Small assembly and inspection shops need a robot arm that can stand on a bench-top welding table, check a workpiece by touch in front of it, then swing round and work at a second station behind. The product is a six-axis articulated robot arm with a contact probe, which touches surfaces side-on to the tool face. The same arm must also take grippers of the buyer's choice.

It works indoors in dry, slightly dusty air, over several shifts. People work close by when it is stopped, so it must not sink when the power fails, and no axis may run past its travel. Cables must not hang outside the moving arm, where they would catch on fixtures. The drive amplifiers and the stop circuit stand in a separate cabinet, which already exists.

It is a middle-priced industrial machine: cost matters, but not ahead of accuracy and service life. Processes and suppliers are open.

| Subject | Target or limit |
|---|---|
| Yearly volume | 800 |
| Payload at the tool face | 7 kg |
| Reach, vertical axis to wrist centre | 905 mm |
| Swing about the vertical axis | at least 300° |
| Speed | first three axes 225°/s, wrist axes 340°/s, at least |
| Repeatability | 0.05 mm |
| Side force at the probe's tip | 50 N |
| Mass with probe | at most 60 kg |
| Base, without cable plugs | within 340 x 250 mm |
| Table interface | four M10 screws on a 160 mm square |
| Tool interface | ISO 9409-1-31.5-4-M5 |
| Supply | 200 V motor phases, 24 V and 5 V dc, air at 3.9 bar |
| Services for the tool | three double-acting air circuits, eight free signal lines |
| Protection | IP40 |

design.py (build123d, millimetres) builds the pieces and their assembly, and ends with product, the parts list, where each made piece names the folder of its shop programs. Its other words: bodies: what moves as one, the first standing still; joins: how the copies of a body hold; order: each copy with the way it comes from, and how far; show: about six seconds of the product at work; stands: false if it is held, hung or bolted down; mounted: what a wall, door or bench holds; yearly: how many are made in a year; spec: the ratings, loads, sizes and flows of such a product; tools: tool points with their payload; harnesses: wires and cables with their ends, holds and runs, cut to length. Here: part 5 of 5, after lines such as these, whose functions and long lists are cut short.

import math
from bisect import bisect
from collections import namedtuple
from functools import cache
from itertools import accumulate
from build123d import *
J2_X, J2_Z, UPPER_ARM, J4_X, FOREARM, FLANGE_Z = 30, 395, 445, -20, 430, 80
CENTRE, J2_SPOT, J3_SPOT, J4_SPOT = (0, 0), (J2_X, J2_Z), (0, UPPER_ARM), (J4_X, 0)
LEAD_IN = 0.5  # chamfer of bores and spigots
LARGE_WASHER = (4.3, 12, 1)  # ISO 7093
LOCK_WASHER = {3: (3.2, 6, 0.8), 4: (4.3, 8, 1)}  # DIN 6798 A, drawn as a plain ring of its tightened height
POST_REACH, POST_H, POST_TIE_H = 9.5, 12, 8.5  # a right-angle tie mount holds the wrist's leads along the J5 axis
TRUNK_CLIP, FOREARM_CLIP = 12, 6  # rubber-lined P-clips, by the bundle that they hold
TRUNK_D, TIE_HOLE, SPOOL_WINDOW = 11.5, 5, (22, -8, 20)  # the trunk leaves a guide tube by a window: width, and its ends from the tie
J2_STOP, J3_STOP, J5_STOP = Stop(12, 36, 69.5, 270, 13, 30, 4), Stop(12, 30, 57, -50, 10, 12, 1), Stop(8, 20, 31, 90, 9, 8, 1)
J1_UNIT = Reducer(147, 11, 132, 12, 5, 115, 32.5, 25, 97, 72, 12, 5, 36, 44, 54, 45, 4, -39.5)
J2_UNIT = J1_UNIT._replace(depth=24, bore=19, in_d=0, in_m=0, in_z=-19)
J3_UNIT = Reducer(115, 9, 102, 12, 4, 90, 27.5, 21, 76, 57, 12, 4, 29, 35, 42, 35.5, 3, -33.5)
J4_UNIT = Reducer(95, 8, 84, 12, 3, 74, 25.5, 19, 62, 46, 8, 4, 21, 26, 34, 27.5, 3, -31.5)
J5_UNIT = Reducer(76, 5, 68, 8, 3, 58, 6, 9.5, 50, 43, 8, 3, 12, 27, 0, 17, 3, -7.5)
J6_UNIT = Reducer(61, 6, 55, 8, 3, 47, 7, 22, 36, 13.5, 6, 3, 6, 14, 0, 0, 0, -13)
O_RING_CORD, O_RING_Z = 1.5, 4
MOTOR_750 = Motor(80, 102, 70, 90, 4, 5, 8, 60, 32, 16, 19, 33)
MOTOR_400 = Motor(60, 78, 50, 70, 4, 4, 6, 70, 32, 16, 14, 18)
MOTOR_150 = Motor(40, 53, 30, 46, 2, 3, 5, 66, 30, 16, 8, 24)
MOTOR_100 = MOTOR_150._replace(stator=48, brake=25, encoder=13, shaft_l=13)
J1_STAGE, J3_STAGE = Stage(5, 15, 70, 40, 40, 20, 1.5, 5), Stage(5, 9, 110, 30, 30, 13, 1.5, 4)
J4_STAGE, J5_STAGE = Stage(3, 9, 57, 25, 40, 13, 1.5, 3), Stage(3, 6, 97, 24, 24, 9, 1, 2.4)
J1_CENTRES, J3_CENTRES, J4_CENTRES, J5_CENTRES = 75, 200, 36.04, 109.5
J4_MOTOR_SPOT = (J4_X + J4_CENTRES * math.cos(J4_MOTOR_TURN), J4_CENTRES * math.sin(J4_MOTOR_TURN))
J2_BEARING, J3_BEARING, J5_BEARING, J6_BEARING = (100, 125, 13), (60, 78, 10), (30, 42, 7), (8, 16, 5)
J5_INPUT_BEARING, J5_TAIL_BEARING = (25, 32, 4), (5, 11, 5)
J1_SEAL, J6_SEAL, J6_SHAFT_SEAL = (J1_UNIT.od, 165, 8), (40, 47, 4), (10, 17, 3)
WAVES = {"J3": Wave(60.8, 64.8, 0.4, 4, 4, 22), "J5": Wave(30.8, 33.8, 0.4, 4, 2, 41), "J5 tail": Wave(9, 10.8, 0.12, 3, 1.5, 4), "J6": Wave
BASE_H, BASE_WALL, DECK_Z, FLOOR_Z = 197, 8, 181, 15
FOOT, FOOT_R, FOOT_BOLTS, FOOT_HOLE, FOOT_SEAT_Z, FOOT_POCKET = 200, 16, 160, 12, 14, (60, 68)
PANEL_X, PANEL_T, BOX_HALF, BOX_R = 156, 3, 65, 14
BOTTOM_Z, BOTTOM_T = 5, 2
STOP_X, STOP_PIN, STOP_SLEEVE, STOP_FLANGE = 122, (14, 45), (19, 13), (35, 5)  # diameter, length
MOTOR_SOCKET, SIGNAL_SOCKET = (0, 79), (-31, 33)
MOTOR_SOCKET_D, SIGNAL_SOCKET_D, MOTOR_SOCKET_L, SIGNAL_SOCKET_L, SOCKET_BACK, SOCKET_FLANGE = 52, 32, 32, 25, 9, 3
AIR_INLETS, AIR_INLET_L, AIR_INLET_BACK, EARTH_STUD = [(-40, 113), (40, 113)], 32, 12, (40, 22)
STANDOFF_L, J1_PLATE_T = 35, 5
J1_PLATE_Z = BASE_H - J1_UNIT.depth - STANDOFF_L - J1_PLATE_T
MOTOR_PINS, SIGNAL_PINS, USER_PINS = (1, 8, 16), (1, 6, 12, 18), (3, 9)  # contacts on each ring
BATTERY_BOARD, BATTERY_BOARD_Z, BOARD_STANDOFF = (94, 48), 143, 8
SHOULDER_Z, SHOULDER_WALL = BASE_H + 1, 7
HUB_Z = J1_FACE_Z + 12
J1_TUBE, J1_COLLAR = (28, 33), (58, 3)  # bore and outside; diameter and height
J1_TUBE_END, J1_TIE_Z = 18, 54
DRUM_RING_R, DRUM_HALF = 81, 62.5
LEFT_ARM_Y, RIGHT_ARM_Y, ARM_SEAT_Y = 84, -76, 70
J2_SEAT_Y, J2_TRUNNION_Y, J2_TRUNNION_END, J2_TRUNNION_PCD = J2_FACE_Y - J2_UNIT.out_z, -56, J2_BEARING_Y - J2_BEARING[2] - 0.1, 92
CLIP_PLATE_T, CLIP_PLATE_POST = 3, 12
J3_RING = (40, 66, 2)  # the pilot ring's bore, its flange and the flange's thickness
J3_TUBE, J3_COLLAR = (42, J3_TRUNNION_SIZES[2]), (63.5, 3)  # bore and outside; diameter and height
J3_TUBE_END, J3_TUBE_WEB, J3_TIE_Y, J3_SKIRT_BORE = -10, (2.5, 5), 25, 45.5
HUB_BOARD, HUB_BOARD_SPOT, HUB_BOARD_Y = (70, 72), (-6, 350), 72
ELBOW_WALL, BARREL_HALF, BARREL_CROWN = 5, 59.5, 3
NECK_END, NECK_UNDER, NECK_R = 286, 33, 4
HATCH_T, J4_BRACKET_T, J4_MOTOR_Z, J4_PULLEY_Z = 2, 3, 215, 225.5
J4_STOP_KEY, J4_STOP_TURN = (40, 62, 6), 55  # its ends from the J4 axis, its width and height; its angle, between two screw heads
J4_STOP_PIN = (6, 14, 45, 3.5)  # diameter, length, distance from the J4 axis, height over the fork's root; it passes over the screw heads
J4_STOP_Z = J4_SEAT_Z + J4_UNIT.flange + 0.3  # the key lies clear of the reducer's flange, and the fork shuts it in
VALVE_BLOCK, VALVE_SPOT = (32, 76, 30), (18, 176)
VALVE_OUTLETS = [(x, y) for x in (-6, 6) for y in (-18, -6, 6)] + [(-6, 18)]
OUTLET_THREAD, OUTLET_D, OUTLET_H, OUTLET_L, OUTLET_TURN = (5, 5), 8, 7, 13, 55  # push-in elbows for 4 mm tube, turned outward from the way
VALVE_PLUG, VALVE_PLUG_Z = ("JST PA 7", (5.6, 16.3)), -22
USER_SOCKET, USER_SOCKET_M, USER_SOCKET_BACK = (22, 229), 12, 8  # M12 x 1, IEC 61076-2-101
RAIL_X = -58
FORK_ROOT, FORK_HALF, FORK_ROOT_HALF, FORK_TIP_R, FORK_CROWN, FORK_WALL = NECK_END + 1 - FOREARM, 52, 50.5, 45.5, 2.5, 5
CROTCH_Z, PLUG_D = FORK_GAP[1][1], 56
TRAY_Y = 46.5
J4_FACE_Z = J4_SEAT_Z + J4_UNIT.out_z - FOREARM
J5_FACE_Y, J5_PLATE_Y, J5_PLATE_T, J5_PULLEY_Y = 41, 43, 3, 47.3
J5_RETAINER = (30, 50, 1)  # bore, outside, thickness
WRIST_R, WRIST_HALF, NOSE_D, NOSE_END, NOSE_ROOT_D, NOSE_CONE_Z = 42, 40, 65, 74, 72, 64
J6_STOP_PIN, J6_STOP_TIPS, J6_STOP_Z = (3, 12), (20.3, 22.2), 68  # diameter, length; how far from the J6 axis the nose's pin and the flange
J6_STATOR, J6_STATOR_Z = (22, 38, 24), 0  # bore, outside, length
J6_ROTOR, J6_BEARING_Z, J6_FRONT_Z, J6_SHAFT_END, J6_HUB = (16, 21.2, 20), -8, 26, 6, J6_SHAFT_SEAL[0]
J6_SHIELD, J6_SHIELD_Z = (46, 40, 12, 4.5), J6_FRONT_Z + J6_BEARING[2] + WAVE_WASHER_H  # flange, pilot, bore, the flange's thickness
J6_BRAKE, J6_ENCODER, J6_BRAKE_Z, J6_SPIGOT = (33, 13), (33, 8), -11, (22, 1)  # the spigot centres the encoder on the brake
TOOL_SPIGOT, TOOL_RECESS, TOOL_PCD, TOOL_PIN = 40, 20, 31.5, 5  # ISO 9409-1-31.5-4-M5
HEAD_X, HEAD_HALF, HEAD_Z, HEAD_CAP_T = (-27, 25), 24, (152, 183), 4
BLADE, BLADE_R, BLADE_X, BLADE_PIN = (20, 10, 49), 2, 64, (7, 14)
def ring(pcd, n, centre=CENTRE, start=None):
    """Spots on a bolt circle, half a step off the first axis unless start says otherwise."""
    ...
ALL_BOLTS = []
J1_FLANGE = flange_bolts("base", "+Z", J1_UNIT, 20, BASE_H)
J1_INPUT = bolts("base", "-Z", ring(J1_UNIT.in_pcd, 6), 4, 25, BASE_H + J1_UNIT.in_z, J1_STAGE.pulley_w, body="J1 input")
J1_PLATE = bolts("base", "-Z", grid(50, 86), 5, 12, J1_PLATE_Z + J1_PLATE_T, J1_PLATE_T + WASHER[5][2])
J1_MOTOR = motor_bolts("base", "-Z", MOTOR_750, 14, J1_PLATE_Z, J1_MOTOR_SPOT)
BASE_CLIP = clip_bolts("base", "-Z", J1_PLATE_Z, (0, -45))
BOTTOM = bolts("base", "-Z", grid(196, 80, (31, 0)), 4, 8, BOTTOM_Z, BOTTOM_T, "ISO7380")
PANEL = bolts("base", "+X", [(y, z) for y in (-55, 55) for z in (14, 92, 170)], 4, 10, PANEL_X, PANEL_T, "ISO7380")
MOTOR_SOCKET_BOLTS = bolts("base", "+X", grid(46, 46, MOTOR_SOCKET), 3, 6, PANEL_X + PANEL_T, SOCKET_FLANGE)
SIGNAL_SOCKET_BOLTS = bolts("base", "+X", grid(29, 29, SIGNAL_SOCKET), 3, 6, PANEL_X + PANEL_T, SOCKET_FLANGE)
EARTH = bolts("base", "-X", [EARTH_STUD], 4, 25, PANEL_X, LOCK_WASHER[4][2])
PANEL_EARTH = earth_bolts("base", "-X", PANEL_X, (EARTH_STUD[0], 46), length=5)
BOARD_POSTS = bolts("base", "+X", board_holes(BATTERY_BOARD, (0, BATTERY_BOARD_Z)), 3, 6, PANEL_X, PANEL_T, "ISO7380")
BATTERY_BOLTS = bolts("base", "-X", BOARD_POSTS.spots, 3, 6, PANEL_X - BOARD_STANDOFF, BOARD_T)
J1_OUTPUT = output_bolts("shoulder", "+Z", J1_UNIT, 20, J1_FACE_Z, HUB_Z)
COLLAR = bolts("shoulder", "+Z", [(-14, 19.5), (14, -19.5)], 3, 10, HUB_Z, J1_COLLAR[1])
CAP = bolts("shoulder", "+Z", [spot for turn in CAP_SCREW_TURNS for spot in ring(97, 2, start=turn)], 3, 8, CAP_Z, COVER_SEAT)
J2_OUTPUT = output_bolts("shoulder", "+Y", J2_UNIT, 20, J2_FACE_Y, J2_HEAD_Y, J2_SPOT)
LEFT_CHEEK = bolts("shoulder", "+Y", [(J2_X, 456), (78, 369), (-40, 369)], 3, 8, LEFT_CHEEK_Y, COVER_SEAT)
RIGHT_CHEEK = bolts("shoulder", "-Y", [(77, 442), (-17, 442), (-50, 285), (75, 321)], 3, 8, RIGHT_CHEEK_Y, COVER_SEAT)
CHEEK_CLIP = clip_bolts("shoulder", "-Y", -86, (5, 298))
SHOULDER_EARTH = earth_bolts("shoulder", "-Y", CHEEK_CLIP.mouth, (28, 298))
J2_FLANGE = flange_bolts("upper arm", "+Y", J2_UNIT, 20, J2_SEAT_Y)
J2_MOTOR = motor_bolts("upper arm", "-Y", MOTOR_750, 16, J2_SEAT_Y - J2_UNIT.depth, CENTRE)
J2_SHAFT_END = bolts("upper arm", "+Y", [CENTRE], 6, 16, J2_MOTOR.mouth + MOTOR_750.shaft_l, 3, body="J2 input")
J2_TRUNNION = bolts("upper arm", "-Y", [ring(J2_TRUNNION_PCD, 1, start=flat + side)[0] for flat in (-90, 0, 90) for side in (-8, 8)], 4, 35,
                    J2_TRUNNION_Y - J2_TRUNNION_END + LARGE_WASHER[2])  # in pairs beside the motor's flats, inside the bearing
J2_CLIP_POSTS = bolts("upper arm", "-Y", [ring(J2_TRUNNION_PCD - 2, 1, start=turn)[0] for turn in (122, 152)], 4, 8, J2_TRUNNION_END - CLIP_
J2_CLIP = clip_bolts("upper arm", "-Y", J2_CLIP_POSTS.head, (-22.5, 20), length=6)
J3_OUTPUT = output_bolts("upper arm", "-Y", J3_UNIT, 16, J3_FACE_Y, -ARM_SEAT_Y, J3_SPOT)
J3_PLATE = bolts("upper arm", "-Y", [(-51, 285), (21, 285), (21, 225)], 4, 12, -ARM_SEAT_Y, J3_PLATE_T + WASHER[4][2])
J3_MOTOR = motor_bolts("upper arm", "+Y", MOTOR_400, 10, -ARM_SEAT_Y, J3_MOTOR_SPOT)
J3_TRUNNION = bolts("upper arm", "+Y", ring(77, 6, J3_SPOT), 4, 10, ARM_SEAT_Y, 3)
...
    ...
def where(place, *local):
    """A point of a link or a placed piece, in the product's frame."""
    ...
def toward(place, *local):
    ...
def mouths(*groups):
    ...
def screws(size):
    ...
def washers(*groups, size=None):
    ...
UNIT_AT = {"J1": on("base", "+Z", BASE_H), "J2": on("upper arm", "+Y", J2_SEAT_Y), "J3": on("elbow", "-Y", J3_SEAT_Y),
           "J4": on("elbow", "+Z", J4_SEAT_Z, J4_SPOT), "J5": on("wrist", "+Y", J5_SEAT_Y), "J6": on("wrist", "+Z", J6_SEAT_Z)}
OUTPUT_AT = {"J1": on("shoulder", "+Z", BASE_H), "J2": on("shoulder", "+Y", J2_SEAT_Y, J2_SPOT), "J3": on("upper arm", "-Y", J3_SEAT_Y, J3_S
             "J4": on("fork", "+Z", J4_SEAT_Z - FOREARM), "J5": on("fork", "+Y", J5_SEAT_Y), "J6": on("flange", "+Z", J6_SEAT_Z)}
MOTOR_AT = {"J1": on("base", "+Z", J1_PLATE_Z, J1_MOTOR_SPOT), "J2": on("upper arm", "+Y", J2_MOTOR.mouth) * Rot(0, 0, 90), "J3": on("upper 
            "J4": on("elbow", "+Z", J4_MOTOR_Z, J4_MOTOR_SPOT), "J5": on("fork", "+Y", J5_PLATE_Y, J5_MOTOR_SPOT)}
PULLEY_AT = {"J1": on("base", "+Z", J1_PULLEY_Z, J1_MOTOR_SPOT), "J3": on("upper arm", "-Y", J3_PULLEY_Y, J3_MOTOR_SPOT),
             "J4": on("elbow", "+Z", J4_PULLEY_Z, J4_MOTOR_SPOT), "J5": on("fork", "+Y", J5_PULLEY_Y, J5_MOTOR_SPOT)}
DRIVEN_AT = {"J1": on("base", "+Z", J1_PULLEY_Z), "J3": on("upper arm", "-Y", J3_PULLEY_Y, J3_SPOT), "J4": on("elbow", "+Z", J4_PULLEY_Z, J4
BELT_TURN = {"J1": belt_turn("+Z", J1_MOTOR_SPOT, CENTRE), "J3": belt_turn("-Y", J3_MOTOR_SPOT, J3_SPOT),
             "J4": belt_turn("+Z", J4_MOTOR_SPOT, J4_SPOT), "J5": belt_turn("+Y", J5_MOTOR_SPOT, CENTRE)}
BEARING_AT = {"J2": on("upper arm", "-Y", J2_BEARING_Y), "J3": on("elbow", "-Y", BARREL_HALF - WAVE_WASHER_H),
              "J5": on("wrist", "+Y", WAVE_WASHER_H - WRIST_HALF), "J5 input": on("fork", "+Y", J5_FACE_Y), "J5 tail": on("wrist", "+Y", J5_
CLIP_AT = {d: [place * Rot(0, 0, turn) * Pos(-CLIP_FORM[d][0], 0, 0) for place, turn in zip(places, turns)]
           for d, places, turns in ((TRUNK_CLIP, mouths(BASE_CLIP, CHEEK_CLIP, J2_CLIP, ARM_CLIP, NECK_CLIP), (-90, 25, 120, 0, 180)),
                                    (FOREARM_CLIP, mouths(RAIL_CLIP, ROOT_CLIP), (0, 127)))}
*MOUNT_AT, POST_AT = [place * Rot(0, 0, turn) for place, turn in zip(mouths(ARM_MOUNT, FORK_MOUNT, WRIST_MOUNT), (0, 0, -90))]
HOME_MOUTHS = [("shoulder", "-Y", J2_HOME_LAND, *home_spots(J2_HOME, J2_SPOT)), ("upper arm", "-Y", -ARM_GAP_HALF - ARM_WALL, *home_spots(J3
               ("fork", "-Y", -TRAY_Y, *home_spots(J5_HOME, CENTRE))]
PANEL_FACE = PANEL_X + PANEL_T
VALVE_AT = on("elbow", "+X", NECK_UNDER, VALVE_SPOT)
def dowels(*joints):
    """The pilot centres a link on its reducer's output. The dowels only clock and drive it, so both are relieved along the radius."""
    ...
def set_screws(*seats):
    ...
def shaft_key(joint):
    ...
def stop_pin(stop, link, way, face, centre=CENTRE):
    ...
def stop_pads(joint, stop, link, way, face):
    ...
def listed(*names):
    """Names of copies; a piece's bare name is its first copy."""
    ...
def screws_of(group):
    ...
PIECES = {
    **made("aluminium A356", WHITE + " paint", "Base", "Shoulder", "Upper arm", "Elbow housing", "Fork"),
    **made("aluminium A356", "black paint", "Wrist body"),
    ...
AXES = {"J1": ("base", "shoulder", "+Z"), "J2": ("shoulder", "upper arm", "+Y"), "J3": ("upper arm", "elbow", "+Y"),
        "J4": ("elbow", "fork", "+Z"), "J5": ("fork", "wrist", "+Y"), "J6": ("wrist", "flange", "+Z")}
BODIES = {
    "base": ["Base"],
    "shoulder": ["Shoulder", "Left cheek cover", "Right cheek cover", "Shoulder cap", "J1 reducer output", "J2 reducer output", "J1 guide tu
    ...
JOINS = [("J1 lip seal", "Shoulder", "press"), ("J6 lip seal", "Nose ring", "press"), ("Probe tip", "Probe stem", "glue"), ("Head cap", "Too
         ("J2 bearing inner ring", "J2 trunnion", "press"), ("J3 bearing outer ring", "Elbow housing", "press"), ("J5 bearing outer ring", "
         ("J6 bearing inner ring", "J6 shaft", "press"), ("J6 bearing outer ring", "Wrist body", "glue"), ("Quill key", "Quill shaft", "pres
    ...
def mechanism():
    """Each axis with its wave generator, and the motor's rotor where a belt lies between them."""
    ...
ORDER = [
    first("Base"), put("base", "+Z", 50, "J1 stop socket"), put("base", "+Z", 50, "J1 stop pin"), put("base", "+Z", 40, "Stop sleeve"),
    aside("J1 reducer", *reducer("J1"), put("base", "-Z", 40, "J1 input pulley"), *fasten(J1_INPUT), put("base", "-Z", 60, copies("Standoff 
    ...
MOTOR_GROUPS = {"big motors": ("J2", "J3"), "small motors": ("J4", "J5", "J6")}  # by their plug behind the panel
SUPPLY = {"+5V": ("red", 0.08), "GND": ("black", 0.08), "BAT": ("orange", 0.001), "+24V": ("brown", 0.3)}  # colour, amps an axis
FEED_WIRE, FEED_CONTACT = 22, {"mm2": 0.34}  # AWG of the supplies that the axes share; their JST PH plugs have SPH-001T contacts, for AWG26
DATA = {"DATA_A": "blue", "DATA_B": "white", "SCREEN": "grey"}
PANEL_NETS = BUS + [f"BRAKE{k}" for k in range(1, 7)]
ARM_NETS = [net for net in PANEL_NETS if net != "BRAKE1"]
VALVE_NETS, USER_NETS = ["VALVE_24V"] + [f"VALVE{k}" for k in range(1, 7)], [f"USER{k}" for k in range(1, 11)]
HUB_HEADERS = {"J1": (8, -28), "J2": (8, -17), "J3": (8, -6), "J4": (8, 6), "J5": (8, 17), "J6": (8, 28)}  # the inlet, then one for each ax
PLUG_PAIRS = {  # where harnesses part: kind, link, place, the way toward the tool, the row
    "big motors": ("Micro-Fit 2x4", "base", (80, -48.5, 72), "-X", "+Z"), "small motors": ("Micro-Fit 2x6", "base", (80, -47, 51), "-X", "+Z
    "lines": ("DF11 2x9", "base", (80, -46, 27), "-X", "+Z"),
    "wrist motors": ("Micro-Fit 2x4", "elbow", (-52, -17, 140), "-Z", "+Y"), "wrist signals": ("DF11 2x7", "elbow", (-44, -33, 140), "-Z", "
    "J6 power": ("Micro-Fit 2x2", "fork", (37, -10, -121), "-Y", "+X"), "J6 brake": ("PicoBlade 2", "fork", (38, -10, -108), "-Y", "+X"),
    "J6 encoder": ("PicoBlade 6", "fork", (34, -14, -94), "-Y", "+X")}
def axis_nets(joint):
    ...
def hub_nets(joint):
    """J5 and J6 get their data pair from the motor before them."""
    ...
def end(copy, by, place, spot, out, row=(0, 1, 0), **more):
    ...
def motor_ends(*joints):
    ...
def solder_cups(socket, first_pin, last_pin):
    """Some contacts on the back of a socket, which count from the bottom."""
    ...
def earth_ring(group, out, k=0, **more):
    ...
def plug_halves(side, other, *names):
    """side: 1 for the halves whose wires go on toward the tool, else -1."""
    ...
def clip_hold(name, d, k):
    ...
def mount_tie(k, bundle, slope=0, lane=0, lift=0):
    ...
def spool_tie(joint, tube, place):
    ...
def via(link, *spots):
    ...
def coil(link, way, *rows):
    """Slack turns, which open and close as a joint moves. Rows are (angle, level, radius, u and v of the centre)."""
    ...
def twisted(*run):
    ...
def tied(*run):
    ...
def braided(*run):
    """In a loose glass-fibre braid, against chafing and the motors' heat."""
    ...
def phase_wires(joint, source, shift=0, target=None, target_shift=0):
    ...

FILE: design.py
def signal_wires(nets, source, target, shift=0, target_shift=0):
    """The supplies and brake lines among nets."""
    axes = max(sum("BRAKE" in net for net in nets), 1)
    rows = [(k, net, *SUPPLY.get(net, ("yellow", 0.3 / axes))) for k, net in enumerate(nets, 1) if net not in DATA]
    return [[net, f"{source}.{k + shift}", f"{target}.{k + target_shift}", f"AWG{FEED_WIRE if amps * axes > 0.35 else 28} PTFE flex {colour}", round(amps * axes, 3)] for k, net, colour, amps in rows]


def line_wires(nets, source, target, shift=0):
    return [[net, f"{source}.{k + shift}", f"{target}.{k}", f"AWG28 PTFE flex {'violet' if net in USER_NETS else 'grey'}", 0.1] for k, net in enumerate(nets, 1)]


def data_cable(source, target):
    """A twisted pair and its screen's drain wire, on the first three pins."""
    return {"kind": "3x0.08 screened twisted pair robot cable", "d": 2.2, "from": source, "to": target, "cores": [[net, str(k), str(k), colour, 0.05] for k, (net, colour) in enumerate(DATA.items(), 1)]}


def bonds(*rings, size=18):
    return [["PE", f"{a}.1", f"{b}.1", f"AWG{size} PTFE flex green-yellow", 0] for a, b in zip(rings, rings[1:])]


def battery_end(ref, **more):
    return {"board": "Battery board-1", "ref": ref, **more}

def trunk_harness():
    """From its plugs behind the panel to the neck. It lies still in the guide tubes of J1 and J3, and takes their travel by bending, in a coil round each."""
    manifold_end, (x4, y4) = VALVE_SPOT[1] - VALVE_BLOCK[1] / 2, J4_MOTOR_SPOT
    return {
        "name": "Arm",
        "ends": {**plug_halves(1, "Motor leads", "big motors", "small motors"), **plug_halves(1, "Line leads", "lines"), **plug_halves(-1, "Forearm", "wrist motors", "wrist signals"),
                 "battery": battery_end("J2", **FEED_CONTACT), "panel earth": earth_ring(PANEL_EARTH, (0, 0, 1)), "neck earth": earth_ring(NECK_EARTH, (0, 0.6, 0.8)),
                 "shoulder earth": earth_ring(SHOULDER_EARTH, (0, 0, -1), mm2=2.5), "arm earth": earth_ring(ARM_EARTH, (-1, 0, 0), mm2=2.5),  # twin-wire barrels
                 **{f"inlet {k}": end(f"Air inlet-{k}", "fitting", "base", (PANEL_X - AIR_INLET_BACK, *spot), (-1, 0, 0)) for k, spot in enumerate(AIR_INLETS, 1)},
                 **{f"hub {ref}": {"board": "Hub board-1", "ref": ref, "keyed": "axis number on a marker sleeve", **(FEED_CONTACT if ref == "J1" else {})} for ref in HUB_HEADERS},
                 **motor_ends("J2", "J3", "J4"),
                 **{f"port {k}": end("Valve manifold", "fitting", "elbow", (NECK_UNDER - 8, VALVE_SPOT[0] + y, manifold_end), (0, 0, -1)) for k, y in ((1, -8), (2, 8))},
                 "valves": end("Valve manifold", VALVE_PLUG[0], "elbow", (NECK_UNDER + VALVE_PLUG_Z, VALVE_SPOT[0], manifold_end), (0, 0, -1)),
                 "user": solder_cups("User socket", 1, len(USER_NETS))},
        "holds": {"arm": mount_tie(1, TRUNK_D, -0.6), **{name: clip_hold("Trunk", TRUNK_CLIP, k) for k, name in enumerate(("base", "cheek", "J2", "elbow", "neck"), 1)},
                  "J1 spool": spool_tie("J1", J1_TUBE, on("shoulder", "+Z", J1_TIE_Z)), "J3 spool": spool_tie("J3", J3_TUBE, on("upper arm", "+Y", J3_TIE_Y, J3_SPOT) * Rot(0, 0, -90))},
        "runs": [tied("big motors", 95, "base"), tied("small motors", 110, *via("base", (48, -56, 72)), "base"), tied("lines", 140, *via("base", (46, -46, 44), (34, -60, 92)), "base"),
                 tied("battery", 195, *via("base", (122, -28, 112), (116, -46, 90), (80, -50, 92), (45, -58, 104)), "base"),
                 ["inlet 1", 190, *via("base", (124, -45, 100), (104, -50, 88), (70, -52, 86), (40, -66, 96)), "base"],
                 ["inlet 2", 228, *via("base", (124, 22, 108), (124, -22, 104), (108, -47, 106), (70, -52, 107)), "base"],
                 ["panel earth", 250, *via("base", (140, 36, 92), (128, -10, 98), (112, -47, 98), (70, -52, 100)), "base"],
                 braided("base", 410, *coil("base", "+Z", (225, 110, 48, -22, -8), (0, 76, 44, -17, 0), (-180, 55, 31, -5, 0)), "J1 spool"),
                 braided("J1 spool", 366, *via("shoulder", (-19, -17, 54), (-19, -1, 58), (-4, 4, 75), (0, 3, 130), (0, 4, 215), (-2, -24, 250), (-7, -74, 256)), "cheek"),
                 braided("cheek", 265, *via("shoulder", (-24, -97, 336), (0, -101, 358), (50, -100, 354), (80, -94, 372), (76, -98, 402)), "J2"),
                 ["cheek", 70, *via("shoulder", (10, -92, 270)), "shoulder earth"],
                 ["J2", 95, *via("upper arm", (-34, -102, 14), (-30, -102, 32), (-6, -98, 46)), "J2 power"],
                 tied("J2", 90, *via("upper arm", (-30, -98, -15), (-23, -91, -42), (-10, -88, -50)), "J2 signal"),
                 braided("J2", 410, *via("upper arm", (-35, -96, -2), (-39.5, -72, -1), (-46.5, -45, 0), (-50, -12, 50), (-45, 30, 190), (-52, 62, 258)), "arm"),
                 ["arm", 130, *via("upper arm", (-40, 86, 318), (-26, 86, 296), (-10, 76, 258)), "J3 power"],
                 tied("arm", 95, *via("upper arm", (-44, 80, 274), (-24, 76, 246)), "J3 signal"),
                 *[tied(hold, 90, *via("upper arm", (-28, 92, HUB_BOARD_SPOT[1] + 0.8 * z), (-6, 96, HUB_BOARD_SPOT[1] + z)), f"hub {ref}")
                   for hold, (ref, (x, z)) in zip(["arm"] * 3 + ["elbow"] * 3, HUB_HEADERS.items())],
                 ["arm", 100, "elbow"], ["elbow", 75, *via("upper arm", (-34, 86, 414), (-18, 80, 400)), "arm earth"],
                 braided("elbow", 200, *via("upper arm", (-28, 92, 430), (0, 78, 438), (7, 52, 442), (6, 33, 455), (-5, 27, 474), (-25, 25, 466)), "J3 spool"),
                 braided("J3 spool", 565, *coil("elbow", "+Y", (0, 25, 37, 0, 0), (135, 27, 51, 0, 0), (270, 34, 55, 0, 0), (405, 39, 54, 0, 0)), *via("elbow", (-2, 39, 74), (-38, 29, 114)), "neck"),
                 ["neck", 70, *via("elbow", (-50, 26, 200), (-54, 20, 212)), "neck earth"],
                 tied("neck", 90, *via("elbow", (-48, 4, 188), (-50, -16, 172)), "wrist motors"), tied("neck", 120, *via("elbow", (-44, -4, 198), (-44, -32, 176)), "wrist signals"),
                 tied("neck", 205, *via("elbow", (-40, 0, 192), (-34, -22, 166), (-28, -24, 100), (x4 - 16, y4, 76)), "J4 power"),
                 tied("neck", 260, *via("elbow", (-38, -2, 202), (-30, -30, 170), (-24, -32, 96), (x4 - 8, y4, 68)), "J4 signal"),
                 *[["neck", 205, *via("elbow", (-28, y + 10, 194), (-10, y + 8, 164), (-10, y + 6, 116), (9, y + 2, 96)), f"port {k}"] for k, y in ((1, 10), (2, 26))],
                 twisted("neck", 195, *via("elbow", (-28, 27, 190), (-10, 26, 164), (-10, 24, 116), (2, 20, 98)), "valves"),
                 twisted("neck", 165, *via("elbow", (-48, 36, 204), (-34, 42, 232), (-4, 34, 230)), "user")],
        "wires": [*[wire for name, joints in MOTOR_GROUPS.items() for k, joint in enumerate(joints)
                    for wire in phase_wires(joint, name, 4 * k, *(("wrist motors", 4 * k - 4) if joint in ("J5", "J6") else ()))],
                  *signal_wires(ARM_NETS, "battery", "hub J1"), *[wire for joint in ("J2", "J3", "J4") for wire in signal_wires(axis_nets(joint), f"hub {joint}", f"{joint} signal")],
                  *signal_wires(hub_nets("J5"), "hub J5", "wrist signals", 0, 3), *signal_wires(hub_nets("J6"), "hub J6", "wrist signals", 0, 8),
                  *line_wires(VALVE_NETS, "lines", "valves"), *line_wires(USER_NETS, "lines", "user", len(VALVE_NETS)), *bonds("panel earth", "shoulder earth", "arm earth", "neck earth")],
        "cables": [data_cable("battery", "hub J1"), *[data_cable(f"hub {joint}", f"{joint} signal") for joint in ("J2", "J3", "J4")], data_cable("J4 signal", "wrist signals"),
                   *[{"kind": "PU hose", "d": 4, "from": f"inlet {k}", "to": f"port {k}"} for k in (1, 2)]]}


def forearm_harness():
    """It doubles back to the elbow and comes forward through an open loop, so that the twist of J4 spreads over half a metre."""
    encoder, brake = hub_nets("J6")[:-2], hub_nets("J6")[-2:]
    return {
        "name": "Forearm",
        "ends": {**plug_halves(1, "Arm", "wrist motors", "wrist signals"), **plug_halves(-1, None, "J6 power", "J6 brake", "J6 encoder"), **motor_ends("J5"),
                 "neck earth": earth_ring(NECK_EARTH, (0, 0, -1), 1), "fork earth": earth_ring(FORK_EARTH, (0.6, 0, -0.8))},
        "holds": {"rail": clip_hold("Forearm", FOREARM_CLIP, 1), "root": clip_hold("Forearm", FOREARM_CLIP, 2)},
        "runs": [tied("wrist motors", 150, *via("elbow", (-46, -18, 90), (-46, -20, 40), (-50, -12, 22)), "rail"),
                 tied("wrist signals", 170, *via("elbow", (-34, -28, 96), (-30, -18, 48), (-38, -7, 18)), "rail"), ["neck earth", 95, *via("elbow", (-54, -20, 44), (-53, -11, 26)), "rail"],
                 braided("rail", 500, *coil("elbow", "+Y", (180, 0, 30, -20, 96), (0, 2, 31, -19, 96), (-180, -8, 29, -12, 96)),
                         *via("elbow", (-34, -5, 140), (J4_X, 0, 185), (J4_X, 0, 215), (J4_X, 0, 288)), *via("fork", (1, 8, -127), (4, 24, -124)), "root"),
                 ["root", 100, *via("fork", (32, 14, -100), (24, -20, -108)), "J5 power"], tied("root", 105, *via("fork", (34, 14, -98), (26, -20, -100)), "J5 signal"),
                 ["root", 135, *via("fork", (30, 14, -96), (16, -20, -92), (4, -50, -94)), "fork earth"],
                 ["root", 45, "J6 power"], ["root", 50, "J6 brake"], ["root", 55, "J6 encoder"]],
        "wires": [*phase_wires("J5", "wrist motors"), *phase_wires("J6", "wrist motors", 4), *signal_wires(axis_nets("J5"), "wrist signals", "J5 signal"),
                  *signal_wires(encoder, "wrist signals", "J6 encoder", 8, 3), *signal_wires(brake, "wrist signals", "J6 brake", 11), *bonds("neck earth", "fork earth")],
        "cables": [data_cable("wrist signals", "J5 signal"), data_cable("J5 signal", "J6 encoder")]}


def wrist_leads(name, unit, lane, last_run, wires, lift=0):
    """The leads that a unit of J6 comes with, through the trunnion to their plug. They are tied along the J5 axis, and take its travel by twisting; lane and lift: their place in the bundle."""
    if name in PLUG_PAIRS:
        start, first_run, lay = plug_halves(1, "Forearm", name), [85 if name == "J6 encoder" else 95, *via("fork", (27, -34, PLUG_PAIRS[name][2][2] + 2), (12, -52, -92))], twisted
    else:
        start, first_run, lay = {name: earth_ring(FORK_EARTH, (-0.6, 0, -0.8), 1)}, [50, *via("fork", (6, -52, -86))], lambda *run: list(run)
    across = (-POST_REACH - 1.3 - lift, lane - 1)
    post = {"tie": "Tie post-1", "at": where(POST_AT, *across, POST_TIE_H), "along": toward(POST_AT, 0, 0, -1)}
    return {"name": name, "ends": {**start, "unit": unit}, "holds": {"fork": mount_tie(2, 2.6, 0, lane, lift), "wrist": post},
            "runs": [lay(name, *first_run, "fork"), lay("wrist", *last_run, "unit"),
                     lay("fork", 79 + lift / 2, *via("fork", (lane - 5, -53 - lift, -30)), *via(POST_AT, (*across, POST_TIE_H + 8)), "wrist")],
            "wires": wires}


def harnesses():
    encoder, brake = axis_nets("J6")[:-2], axis_nets("J6")[-2:]
    pair = [[net, f"J6 encoder.{k}", f"unit.{k}", f"AWG28 PTFE flex {colour}", 0.05] for k, (net, colour) in enumerate(DATA.items(), 1)]
    in_wrist = [
        wrist_leads("J6 power", end("J6 stator", "lead", "wrist", (-6, -18, J6_STATOR_Z + 2), (0, -1, 0), (1, 0, 0), pitch=1.1), 0, [18], phase_wires("J6", "unit")),
        wrist_leads("J6 brake", end("J6 brake", "lead", "wrist", (-6, -15.4, J6_BRAKE_Z - 1), (0, -1, 0), (1, 0, 0), pitch=1), 2, [30, *via("wrist", (-6, -24, -6))],
                    signal_wires(brake, "J6 brake", "unit")),
        wrist_leads("J6 encoder", end("J6 encoder", "lead", "wrist", (-6, -16.2, J6_BRAKE_BOLTS.head - 0.5), (0, -0.3, 1), (1, 0, 0), pitch=0.8), -2.3,
                    [34, *via("wrist", (-3.5, -19, -12))], signal_wires(encoder, "J6 encoder", "unit") + pair),
        wrist_leads("Wrist earth", earth_ring(WRIST_EARTH, (0.2, 0, 1)), 0, [27, *via("wrist", (-4, -25, 10))], bonds("Wrist earth", "unit", size=20), 1.9)]
    lines = VALVE_NETS + USER_NETS
    in_base = [
        {"name": "Earth", "ends": {"power": solder_cups("Power socket", 1, 1), "stud": earth_ring(EARTH, (0, -0.6, 0.8))},
         "runs": [["power", 70, *via("base", (138, 20, 56)), "stud"]], "wires": bonds("power", "stud")},
        {"name": "J1 motor", "ends": {"power": solder_cups("Power socket", 2, 5), "J1 power": motor_ends("J1")["J1 power"]},
         "runs": [["power", 156, *via("base", (124, 18, 56), (85, 38, 30), (44, 24, 22)), "J1 power"]], "wires": phase_wires("J1", "power", 1)},
        {"name": "Motor leads", "ends": {"power": solder_cups("Power socket", 6, 25), **plug_halves(-1, "Arm", *MOTOR_GROUPS)},
         "runs": [tied("power", 125, *via("base", (126, -12, 84), (132, -36, 84), (116, -49, 76)), "big motors"),
                  tied("power", 130, *via("base", (126, -4, 64), (128, -30, 54), (112, -47, 50)), "small motors")],
         "wires": [wire for name, joints in MOTOR_GROUPS.items() for k, joint in enumerate(joints) for wire in phase_wires(joint, "power", 4 * int(joint[1]) - 3, name, 4 * k)]},
        {"name": "Line leads", "ends": {"signal": solder_cups("Signal socket", len(PANEL_NETS) + 1, len(PANEL_NETS + lines)), **plug_halves(-1, "Arm", "lines")},
         "runs": [tied("signal", 112, *via("base", (128, -16, 30), (116, -26, 18), (104, -46, 24)), "lines")], "wires": line_wires(lines, "signal", "lines", len(PANEL_NETS))},
        {"name": "J1 encoder", "ends": {"battery": battery_end("J3"), "J1 signal": motor_ends("J1")["J1 signal"]}, "cables": [data_cable("battery", "J1 signal")],
         "runs": [tied("battery", 140, *via("base", (124, 4, 105), (121, 8, 45)), "J1 signal")], "wires": signal_wires(axis_nets("J1"), "battery", "J1 signal")},
        {"name": "Panel", "ends": {"signal": solder_cups("Signal socket", 1, len(PANEL_NETS)), "battery": battery_end("J1", **FEED_CONTACT)}, "cables": [data_cable("signal", "battery")],
         "runs": [tied("signal", 155, *via("base", (130, -8, 36), (130, 28, 72), (124, 24, 112)), "battery")], "wires": signal_wires(PANEL_NETS, "signal", "battery")}]
    # With the covers off, the harnesses are drawn in on a cord; their clips are closed in the steps that follow
    return [{**harness, "after": screws_of(RAIL)[-1]} for harness in [*in_base, trunk_harness(), forearm_harness(), *in_wrist]]


if __name__ == "__main__":
    fork_cover = make_fork_cover()
    assembly = Compound(children=[
        FRAME["base"] * make_base(),  # Base-1
        FRAME["shoulder"] * make_shoulder(),  # Shoulder-1
        FRAME["upper arm"] * make_upper_arm(),  # Upper arm-1
        FRAME["elbow"] * make_elbow_housing(),  # Elbow housing-1
        FRAME["fork"] * make_fork(),  # Fork-1
        FRAME["wrist"] * make_wrist_body(),  # Wrist body-1
        FRAME["shoulder"] * make_left_cheek_cover(),  # Left cheek cover-1
        FRAME["shoulder"] * make_right_cheek_cover(),  # Right cheek cover-1
        FRAME["shoulder"] * make_shoulder_cap(),  # Shoulder cap-1
        FRAME["upper arm"] * make_left_arm_cover(),  # Left arm cover-1
        FRAME["upper arm"] * make_right_arm_cover(),  # Right arm cover-1
        *[FRAME["fork"] * Rot(0, 0, turn) * fork_cover for turn in (0, 180)],  # Fork cover
        FRAME["wrist"] * make_wrist_cap(),  # Wrist cap-1
        FRAME["wrist"] * make_nose_ring(),  # Nose ring-1
        FRAME["flange"] * make_tool_flange(),  # Tool flange-1
        FRAME["flange"] * make_tool_bracket(),  # Tool bracket-1
        FRAME["flange"] * make_head_cap(),  # Head cap-1
        on("flange", "+X", HEAD_X[1], PROBE.spots[0]) * make_probe_stem(),  # Probe stem-1
        on("flange", "+X", BLADE_X, PROBE.spots[0]) * Rot(0, 0, 90) * make_probe_tip(),  # Probe tip-1
        on("base", "+X", PANEL_X) * make_connector_panel(),  # Connector panel-1
        on("base", "+Z", BOTTOM_Z - BOTTOM_T) * make_bottom_plate(),  # Bottom plate-1
        on("elbow", "+X", NECK_UNDER) * make_neck_hatch(),  # Neck hatch-1
        on("base", "+Z", J1_PLATE_Z) * make_j1_motor_plate(),  # J1 motor plate-1
        on("upper arm", "-Y", -ARM_SEAT_Y) * make_j3_motor_plate(),  # J3 motor plate-1
        on("elbow", "+Z", J4_MOTOR_Z) * make_j4_motor_bracket(),  # J4 motor bracket-1
        on("fork", "-Y", J5_PLATE_Y + J5_PLATE_T) * make_j5_motor_plate(),  # J5 motor plate-1
        on("upper arm", "-Y", J2_CLIP_POSTS.mouth) * make_j2_clip_plate(),  # J2 clip plate-1
        on("elbow", "+X", RAIL_X) * make_cable_rail(),  # Cable rail-1
        on("fork", "+Y", J5_OUTPUT.head - J5_RETAINER[2]) * make_j5_bearing_retainer(),  # J5 bearing retainer-1
        on("upper arm", "-Y", J2_TRUNNION_Y) * make_j2_trunnion(),  # J2 trunnion-1
        on("upper arm", "+Y", ARM_SEAT_Y, J3_SPOT) * make_j3_trunnion(),  # J3 trunnion-1
        on("fork", "-Y", -TRAY_Y) * make_j5_trunnion(),  # J5 trunnion-1
        on("upper arm", "-Y", J3_INPUT.mouth, J3_SPOT) * make_quill_shaft(),  # Quill shaft-1
        on("fork", "+Y", J5_INPUT.mouth) * make_j5_input_shaft(),  # J5 input shaft-1
        on("upper arm", "-Y", J3_RING[2] - ARM_SEAT_Y, J3_SPOT) * make_j3_pilot_ring(),  # J3 pilot ring-1
        on("fork", "+Y", J5_FACE_Y) * make_j5_pilot_ring(),  # J5 pilot ring-1
        on("base", "+Z", BASE_H, (STOP_X, 0)) * make_j1_stop_socket(),  # J1 stop socket-1
        FRAME["wrist"] * make_j6_shaft(),  # J6 shaft-1
        FRAME["wrist"] * make_j6_bearing_shield(),  # J6 bearing shield-1
        on("shoulder", "+Z", HUB_Z) * make_j1_guide_tube(),  # J1 guide tube-1
        on("upper arm", "+Y", J3_TRUNNION.head, J3_SPOT) * make_j3_guide_tube(),  # J3 guide tube-1
        on("fork", "+Z", J4_FACE_Z) * make_j4_guide_tube(),  # J4 guide tube-1
        on("base", "-X", BATTERY_BOLTS.mouth, (0, BATTERY_BOARD_Z)) * make_battery_board(),  # Battery board-1
        on("upper arm", "+Y", HUB_BOARD_Y, HUB_BOARD_SPOT) * make_hub_board(),  # Hub board-1
        UNIT_AT["J1"] * make_reducer_housing(J1_UNIT),  # J1 reducer housing-1
        OUTPUT_AT["J1"] * make_reducer_output(J1_UNIT),  # J1 reducer output-1
        UNIT_AT["J1"] * make_wave_generator(J1_UNIT),  # J1 wave generator-1
        UNIT_AT["J1"] * Pos(0, 0, -O_RING_Z) * make_o_ring(J1_UNIT),  # J1 O ring-1
        UNIT_AT["J2"] * make_reducer_housing(J2_UNIT),  # J2 reducer housing-1
        OUTPUT_AT["J2"] * make_reducer_output(J2_UNIT),  # J2 reducer output-1
        UNIT_AT["J2"] * Rot(0, 0, 90) * make_wave_generator(J2_UNIT),  # J2 wave generator-1
        UNIT_AT["J2"] * Pos(0, 0, -O_RING_Z) * make_o_ring(J2_UNIT),  # J2 O ring-1
        UNIT_AT["J3"] * make_reducer_housing(J3_UNIT),  # J3 reducer housing-1
        OUTPUT_AT["J3"] * make_reducer_output(J3_UNIT),  # J3 reducer output-1
        OUTPUT_AT["J3"] * make_wave_generator(J3_UNIT),  # J3 wave generator-1
        UNIT_AT["J3"] * Pos(0, 0, -O_RING_Z) * make_o_ring(J3_UNIT),  # J3 O ring-1
        UNIT_AT["J4"] * make_reducer_housing(J4_UNIT),  # J4 reducer housing-1
        OUTPUT_AT["J4"] * make_reducer_output(J4_UNIT),  # J4 reducer output-1
        UNIT_AT["J4"] * make_wave_generator(J4_UNIT),  # J4 wave generator-1
        UNIT_AT["J4"] * Pos(0, 0, -O_RING_Z) * make_o_ring(J4_UNIT),  # J4 O ring-1
        UNIT_AT["J5"] * make_reducer_housing(J5_UNIT),  # J5 reducer housing-1
        OUTPUT_AT["J5"] * make_reducer_output(J5_UNIT),  # J5 reducer output-1
        OUTPUT_AT["J5"] * make_wave_generator(J5_UNIT),  # J5 wave generator-1
        UNIT_AT["J5"] * Pos(0, 0, -O_RING_Z) * make_o_ring(J5_UNIT),  # J5 O ring-1
        UNIT_AT["J6"] * make_reducer_housing(J6_UNIT),  # J6 reducer housing-1
        OUTPUT_AT["J6"] * make_reducer_output(J6_UNIT),  # J6 reducer output-1
        UNIT_AT["J6"] * make_wave_generator(J6_UNIT),  # J6 wave generator-1
        UNIT_AT["J6"] * Pos(0, 0, -O_RING_Z) * make_o_ring(J6_UNIT),  # J6 O ring-1
        *[MOTOR_AT[j] * make_motor_stator(MOTOR_750) for j in ("J1", "J2")],  # 750 W stator
        *[MOTOR_AT[j] * make_motor_rotor(MOTOR_750) for j in ("J1", "J2")],  # 750 W rotor
        *[MOTOR_AT[j] * make_motor_brake(MOTOR_750) for j in ("J1", "J2")],  # 750 W brake
        *[MOTOR_AT[j] * make_motor_encoder(MOTOR_750) for j in ("J1", "J2")],  # 750 W encoder
        MOTOR_AT["J3"] * make_motor_stator(MOTOR_400),  # 400 W stator-1
        MOTOR_AT["J3"] * make_motor_rotor(MOTOR_400),  # 400 W rotor-1
        MOTOR_AT["J3"] * make_motor_brake(MOTOR_400),  # 400 W brake-1
        MOTOR_AT["J3"] * make_motor_encoder(MOTOR_400),  # 400 W encoder-1
        MOTOR_AT["J4"] * make_motor_stator(MOTOR_150),  # 150 W stator-1
        MOTOR_AT["J4"] * make_motor_rotor(MOTOR_150),  # 150 W rotor-1
        MOTOR_AT["J4"] * make_motor_brake(MOTOR_150),  # 150 W brake-1
        MOTOR_AT["J4"] * make_motor_encoder(MOTOR_150),  # 150 W encoder-1
        MOTOR_AT["J5"] * make_motor_stator(MOTOR_100),  # 100 W stator-1
        MOTOR_AT["J5"] * make_motor_rotor(MOTOR_100),  # 100 W rotor-1
        MOTOR_AT["J5"] * make_motor_brake(MOTOR_100),  # 100 W brake-1
        MOTOR_AT["J5"] * make_motor_encoder(MOTOR_100),  # 100 W encoder-1
        on("wrist", "+Z", J6_STATOR_Z) * make_ring(*J6_STATOR, LEAD_IN),  # J6 stator-1
        on("wrist", "+Z", J6_STATOR_Z + 2) * make_ring(*J6_ROTOR),  # J6 rotor-1
        on("wrist", "+Z", J6_BRAKE_BOLTS.head) * make_j6_brake(),  # J6 brake-1
        on("wrist", "+Z", J6_BRAKE_BOLTS.head) * make_j6_brake_disc(),  # J6 brake disc-1
        on("wrist", "+Z", J6_ENCODER_BOLTS.head) * make_j6_encoder(),  # J6 encoder-1
        on("wrist", "+Z", J6_ENCODER_BOLTS.head) * make_j6_encoder_disc(),  # J6 encoder disc-1
        PULLEY_AT["J1"] * make_keyed_pulley(J1_STAGE, J1_CENTRES, BELT_TURN["J1"], MOTOR_750.shaft),  # J1 motor pulley-1
        DRIVEN_AT["J1"] * make_bolted_pulley(J1_STAGE, J1_CENTRES, BELT_TURN["J1"], J1_UNIT, J1_INPUT),  # J1 input pulley-1
        PULLEY_AT["J3"] * make_keyed_pulley(J3_STAGE, J3_CENTRES, BELT_TURN["J3"], MOTOR_400.shaft),  # J3 pulley-1
        DRIVEN_AT["J3"] * make_keyed_pulley(J3_STAGE, J3_CENTRES, BELT_TURN["J3"], MOTOR_400.shaft, False),  # J3 input pulley-1
        PULLEY_AT["J4"] * make_keyed_pulley(J4_STAGE, J4_CENTRES, BELT_TURN["J4"], MOTOR_150.shaft),  # J4 motor pulley-1
        DRIVEN_AT["J4"] * make_bolted_pulley(J4_STAGE, J4_CENTRES, BELT_TURN["J4"], J4_UNIT, J4_INPUT),  # J4 input pulley-1
        PULLEY_AT["J5"] * make_keyed_pulley(J5_STAGE, J5_CENTRES, BELT_TURN["J5"], MOTOR_100.shaft),  # J5 pulley-1
        DRIVEN_AT["J5"] * make_keyed_pulley(J5_STAGE, J5_CENTRES, BELT_TURN["J5"], MOTOR_100.shaft, False),  # J5 input pulley-1
        PULLEY_AT["J1"] * Rot(0, 0, BELT_TURN["J1"]) * make_belt(J1_STAGE, J1_CENTRES),  # J1 belt-1

        PULLEY_AT["J3"] * Rot(0, 0, BELT_TURN["J3"]) * make_belt(J3_STAGE, J3_CENTRES),  # J3 belt-1
        PULLEY_AT["J4"] * Rot(0, 0, BELT_TURN["J4"]) * make_belt(J4_STAGE, J4_CENTRES),  # J4 belt-1
        PULLEY_AT["J5"] * Rot(0, 0, BELT_TURN["J5"]) * make_belt(J5_STAGE, J5_CENTRES),  # J5 belt-1
        shaft_key("J3"),  # Quill key-1
        shaft_key("J5"),  # J5 key-1
        *set_screws(("J1", PULLEY_AT["J1"]), ("J3", PULLEY_AT["J3"]), ("J3", DRIVEN_AT["J3"])),  # Set screw M4
        *set_screws(("J4", PULLEY_AT["J4"]), ("J5", PULLEY_AT["J5"]), ("J5", DRIVEN_AT["J5"])),  # Set screw M3
        BEARING_AT["J2"] * make_outer_ring(*J2_BEARING),  # J2 bearing outer ring-1
        BEARING_AT["J2"] * make_inner_ring(*J2_BEARING),  # J2 bearing inner ring-1
        BEARING_AT["J3"] * make_outer_ring(*J3_BEARING),  # J3 bearing outer ring-1
        BEARING_AT["J3"] * make_inner_ring(*J3_BEARING),  # J3 bearing inner ring-1
        BEARING_AT["J5"] * make_outer_ring(*J5_BEARING),  # J5 bearing outer ring-1
        BEARING_AT["J5"] * make_inner_ring(*J5_BEARING),  # J5 bearing inner ring-1
        BEARING_AT["J5 input"] * make_outer_ring(*J5_INPUT_BEARING),  # J5 input bearing outer ring-1
        BEARING_AT["J5 input"] * make_inner_ring(*J5_INPUT_BEARING),  # J5 input bearing inner ring-1
        BEARING_AT["J5 tail"] * make_outer_ring(*J5_TAIL_BEARING),  # J5 tail bearing outer ring-1
        BEARING_AT["J5 tail"] * make_inner_ring(*J5_TAIL_BEARING),  # J5 tail bearing inner ring-1
        *[on("wrist", "+Z", z) * make_outer_ring(*J6_BEARING) for z in (J6_BEARING_Z, J6_FRONT_Z)],  # J6 bearing outer ring
        *[on("wrist", "+Z", z) * make_inner_ring(*J6_BEARING) for z in (J6_BEARING_Z, J6_FRONT_Z)],  # J6 bearing inner ring
        on("wrist", "+Z", J6_SHIELD_Z) * make_wave_washer(WAVES["J6"]),  # J6 wave washer-1
        BEARING_AT["J3"] * make_wave_washer(WAVES["J3"]),  # J3 wave washer-1
        BEARING_AT["J5"] * make_wave_washer(WAVES["J5"]),  # J5 wave washer-1
        BEARING_AT["J5 tail"] * make_wave_washer(WAVES["J5 tail"]),  # J5 tail wave washer-1
        on("shoulder", "+Z", SHOULDER_Z + 0.5) * make_lip_seal(*J1_SEAL),  # J1 lip seal-1
        on("wrist", "-Z", NOSE_END) * make_lip_seal(*J6_SEAL),  # J6 lip seal-1
        on("wrist", "+Z", J6_SHIELD_Z + J6_SHIELD[3] - J6_SHAFT_SEAL[2]) * make_lip_seal(*J6_SHAFT_SEAL),  # J6 shaft seal-1
        on("fork", "+Z", CROTCH_Z) * make_blanking_plug(),  # Blanking plug-1
        *[on(*mouth) * make_pin_hole_plug() for mouth in HOME_MOUTHS],  # Pin hole plug
        on("base", "+Z", BASE_H + STOP_SLEEVE[1] - STOP_PIN[1], (STOP_X, 0)) * make_pull_pin(*STOP_PIN),  # J1 stop pin-1
        on("base", "+Z", BASE_H, (STOP_X, 0)) * make_stop_sleeve(),  # Stop sleeve-1
        stop_pin(J3_STOP, "upper arm", "+Y", BARREL_HALF, J3_SPOT),  # J3 stop pin-1
        stop_pin(J5_STOP, "fork", "-Y", WRIST_HALF),  # J5 stop pin-1
        on("elbow", "+Z", J4_STOP_Z, ring(J4_STOP_KEY[0] + J4_STOP_KEY[1], 1, J4_SPOT, J4_STOP_TURN)[0]) * Rot(0, 0, J4_STOP_TURN) * make_stop_key(),  # J4 stop key-1
        on("fork", "-Z", FORK_ROOT + J4_STOP_PIN[1] - J4_STOP_PIN[3], ring(2 * J4_STOP_PIN[2], 1, start=J4_STOP_TURN + 180)[0]) * make_dowel(*J4_STOP_PIN[:2]),  # J4 stop pin-1
        *[on(link, way, level, (0, J6_STOP_Z)) * make_dowel(*J6_STOP_PIN) for link, way, level in (("wrist", "+X", J6_STOP_TIPS[0]), ("flange", "-X", J6_STOP_PIN[1] - J6_STOP_TIPS[1]))],  # J6 stop pin
        *stop_pads("J2", J2_STOP, "upper arm", "-Y", DRUM_HALF),  # J2 stop pad
        *stop_pads("J3", J3_STOP, "elbow", "+Y", BARREL_HALF),  # J3 stop pad
        *stop_pads("J5", J5_STOP, "wrist", "-Y", WRIST_HALF),  # J5 stop pad
        on("elbow", "+X", NECK_UNDER + HATCH_T, USER_SOCKET) * make_user_socket(),  # User socket-1
        on("elbow", "-X", NECK_UNDER, USER_SOCKET) * make_standoff(USER_SOCKET_M, 18, 6),  # Thin nut M12-1
        on("base", "+X", PANEL_FACE, MOTOR_SOCKET) * make_socket(MOTOR_SOCKET_D, MOTOR_SOCKET_L, MOTOR_PINS, MOTOR_SOCKET_BOLTS, MOTOR_SOCKET),  # Power socket-1
        on("base", "+X", PANEL_FACE, SIGNAL_SOCKET) * make_socket(SIGNAL_SOCKET_D, SIGNAL_SOCKET_L, SIGNAL_PINS, SIGNAL_SOCKET_BOLTS, SIGNAL_SOCKET),  # Signal socket-1
        *[on("base", "+X", PANEL_FACE, spot) * make_air_inlet() for spot in AIR_INLETS],  # Air inlet
        *[on("base", "-X", PANEL_X, spot) * make_standoff(8, 13, 4) for spot in AIR_INLETS],  # Thin nut M8
        on("base", "+X", PANEL_FACE, EARTH_STUD) * make_standoff(4, 7, 3.2),  # Nut M4-1
        VALVE_AT * make_valve_manifold(),  # Valve manifold-1
        *[outlet_place(spot) * make_outlet_elbow() for spot in VALVE_OUTLETS],  # Outlet elbow
        *[place * make_tie_mount() for place in MOUNT_AT],  # Tie mount
        POST_AT * make_tie_post(),  # Tie post-1
        *[place * make_clip_band(TRUNK_CLIP) for place in CLIP_AT[TRUNK_CLIP]],  # Trunk clip band
        *[place * make_clip_liner(TRUNK_CLIP) for place in CLIP_AT[TRUNK_CLIP]],  # Trunk clip liner
        *[place * make_clip_band(FOREARM_CLIP) for place in CLIP_AT[FOREARM_CLIP]],  # Forearm clip band
        *[place * make_clip_liner(FOREARM_CLIP) for place in CLIP_AT[FOREARM_CLIP]],  # Forearm clip liner
        *[on("upper arm", "+Y", J2_CLIP_POSTS.mouth, spot) * make_standoff(4, 7, CLIP_PLATE_POST, 8) for spot in J2_CLIP_POSTS.spots],  # Standoff M4
        *[on("base", "+Z", J1_PLATE.mouth, spot) * make_standoff(5, 8, STANDOFF_L, 8) for spot in J1_PLATE.spots],  # Standoff M5
        *[on("base", "-X", PANEL_X, spot) * make_standoff(3, 5.5, BOARD_STANDOFF) for spot in BOARD_POSTS.spots],  # Standoff M3
        *dowels("J1", "J2"),  # Dowel 5x16
        *dowels("J3", "J4"),  # Dowel 4x10
        *dowels("J5"),  # Dowel 3x8
        on("flange", "+Z", FLANGE_Z - 5.5, (TOOL_PCD / 2, 0)) * make_dowel(TOOL_PIN, 10),  # Dowel 5x10-1
        *dowels("J6"),  # Flange dowel
        *washers(J1_PLATE),  # Washer M5
        *washers(J2_TRUNNION, size=LARGE_WASHER),  # Large washer M4
        *washers(J3_PLATE, J5_PLATE),  # Washer M4
        *[place * make_ring(*LOCK_WASHER[4]) for place in mouths(EARTH, PANEL_EARTH, SHOULDER_EARTH, ARM_EARTH, NECK_EARTH)],  # Lock washer M4
        *[place * make_ring(*LOCK_WASHER[3]) for place in mouths(FORK_EARTH, WRIST_EARTH)],  # Lock washer M3
        *screws("ISO4762 M2x12"),  # Screw M2x12
        *screws("ISO4762 M3x6"),  # Screw M3x6
        *screws("ISO4762 M3x8"),  # Screw M3x8
        *screws("ISO4762 M3x10"),  # Screw M3x10
        *screws("ISO4762 M3x12"),  # Screw M3x12
        *screws("ISO4762 M3x14"),  # Screw M3x14
        *screws("ISO4762 M3x20"),  # Screw M3x20
        *screws("ISO4762 M3x30"),  # Screw M3x30
        *screws("ISO4762 M4x10"),  # Screw M4x10
        *screws("ISO4762 M4x12"),  # Screw M4x12
        *screws("ISO4762 M4x16"),  # Screw M4x16
        *screws("ISO4762 M4x25"),  # Screw M4x25
        *screws("ISO4762 M4x35"),  # Screw M4x35
        *screws("ISO4762 M5x10"),  # Screw M5x10
        *screws("ISO4762 M5x12"),  # Screw M5x12
        *screws("ISO4762 M5x14"),  # Screw M5x14
        *screws("ISO4762 M5x16"),  # Screw M5x16
        *screws("ISO4762 M5x20"),  # Screw M5x20
        *screws("ISO4762 M6x16"),  # Screw M6x16
        *screws("ISO7380 M3x6"),  # Button screw M3x6
        *screws("ISO7380 M3x10"),  # Button screw M3x10
        *screws("ISO7380 M4x5"),  # Button screw M4x5
        *screws("ISO7380 M4x8"),  # Button screw M4x8
        *screws("ISO7380 M4x10"),  # Button screw M4x10
        *screws("ISO7380 M5x6"),  # Button screw M5x6
        *screws("ISO7380 M5x8"),  # Button screw M5x8
    ])


CYCLE = [((0, -18, 3, 2, 11, -12), 0.5), ((-15, -8, -19, -39, 29, 1), 0.6), ((-15, 6, -22, -39, 18, 2), 0.5), ((-15, -8, -19, -39, 29, 1), 0.4),
         ((-165, -27, -13, 54, -16, -41), 1.3), ((-165, -2, -11, 58, -10, -15), 0.6), ((-172, 6, -32, 53, -11, -28), 0.6), ((-165, -27, -13, 54, -16, -41), 0.5),
         ((0, -18, 3, 2, 11, -12), 1.3), ((0, 0, 0, 0, 0, 0), 0.5)]

product = {
    "name": "Six-axis robot arm, 7 kg, 905 mm, with probe",
    "yearly": 800,
    "pieces": PIECES,
    "bodies": {body: listed(*names, *[screws_of(group) for group in ALL_BOLTS if group.body == body]) for body, names in BODIES.items()},
    "joins": [listed(a, b) + [how] for a, b, how in JOINS],
    **mechanism(),
    "tools": [{"on": "Tool flange-1", "at": where("flange", 0, 0, FLANGE_Z), "payload_kg": 7}],
    "harnesses": harnesses(),
    "order": ORDER,
    "show": [{"move": dict(zip(AXES, angles)), "seconds": seconds} for angles, seconds in CYCLE],
    "stands": False,
    "mounted": ["Base-1"],
    "spec": {"grams": 51300,
             "volts": 200, "ip": 40, "mates": [["Tool flange-1", f"PCD {TOOL_PCD}"], ["Base-1", f"holes {FOOT_BOLTS}"]],
             "flows": [{"of": "air", "bar": 3.9, "in": [PANEL_FACE + AIR_INLET_L - 2, *spot], "out": where(outlet_place(outlet), 0, OUTLET_L - 2, OUTLET_H), "bore": 2.5}
                       for spot, outlet in zip(AIR_INLETS, (VALVE_OUTLETS[0], VALVE_OUTLETS[-1]))]},
}
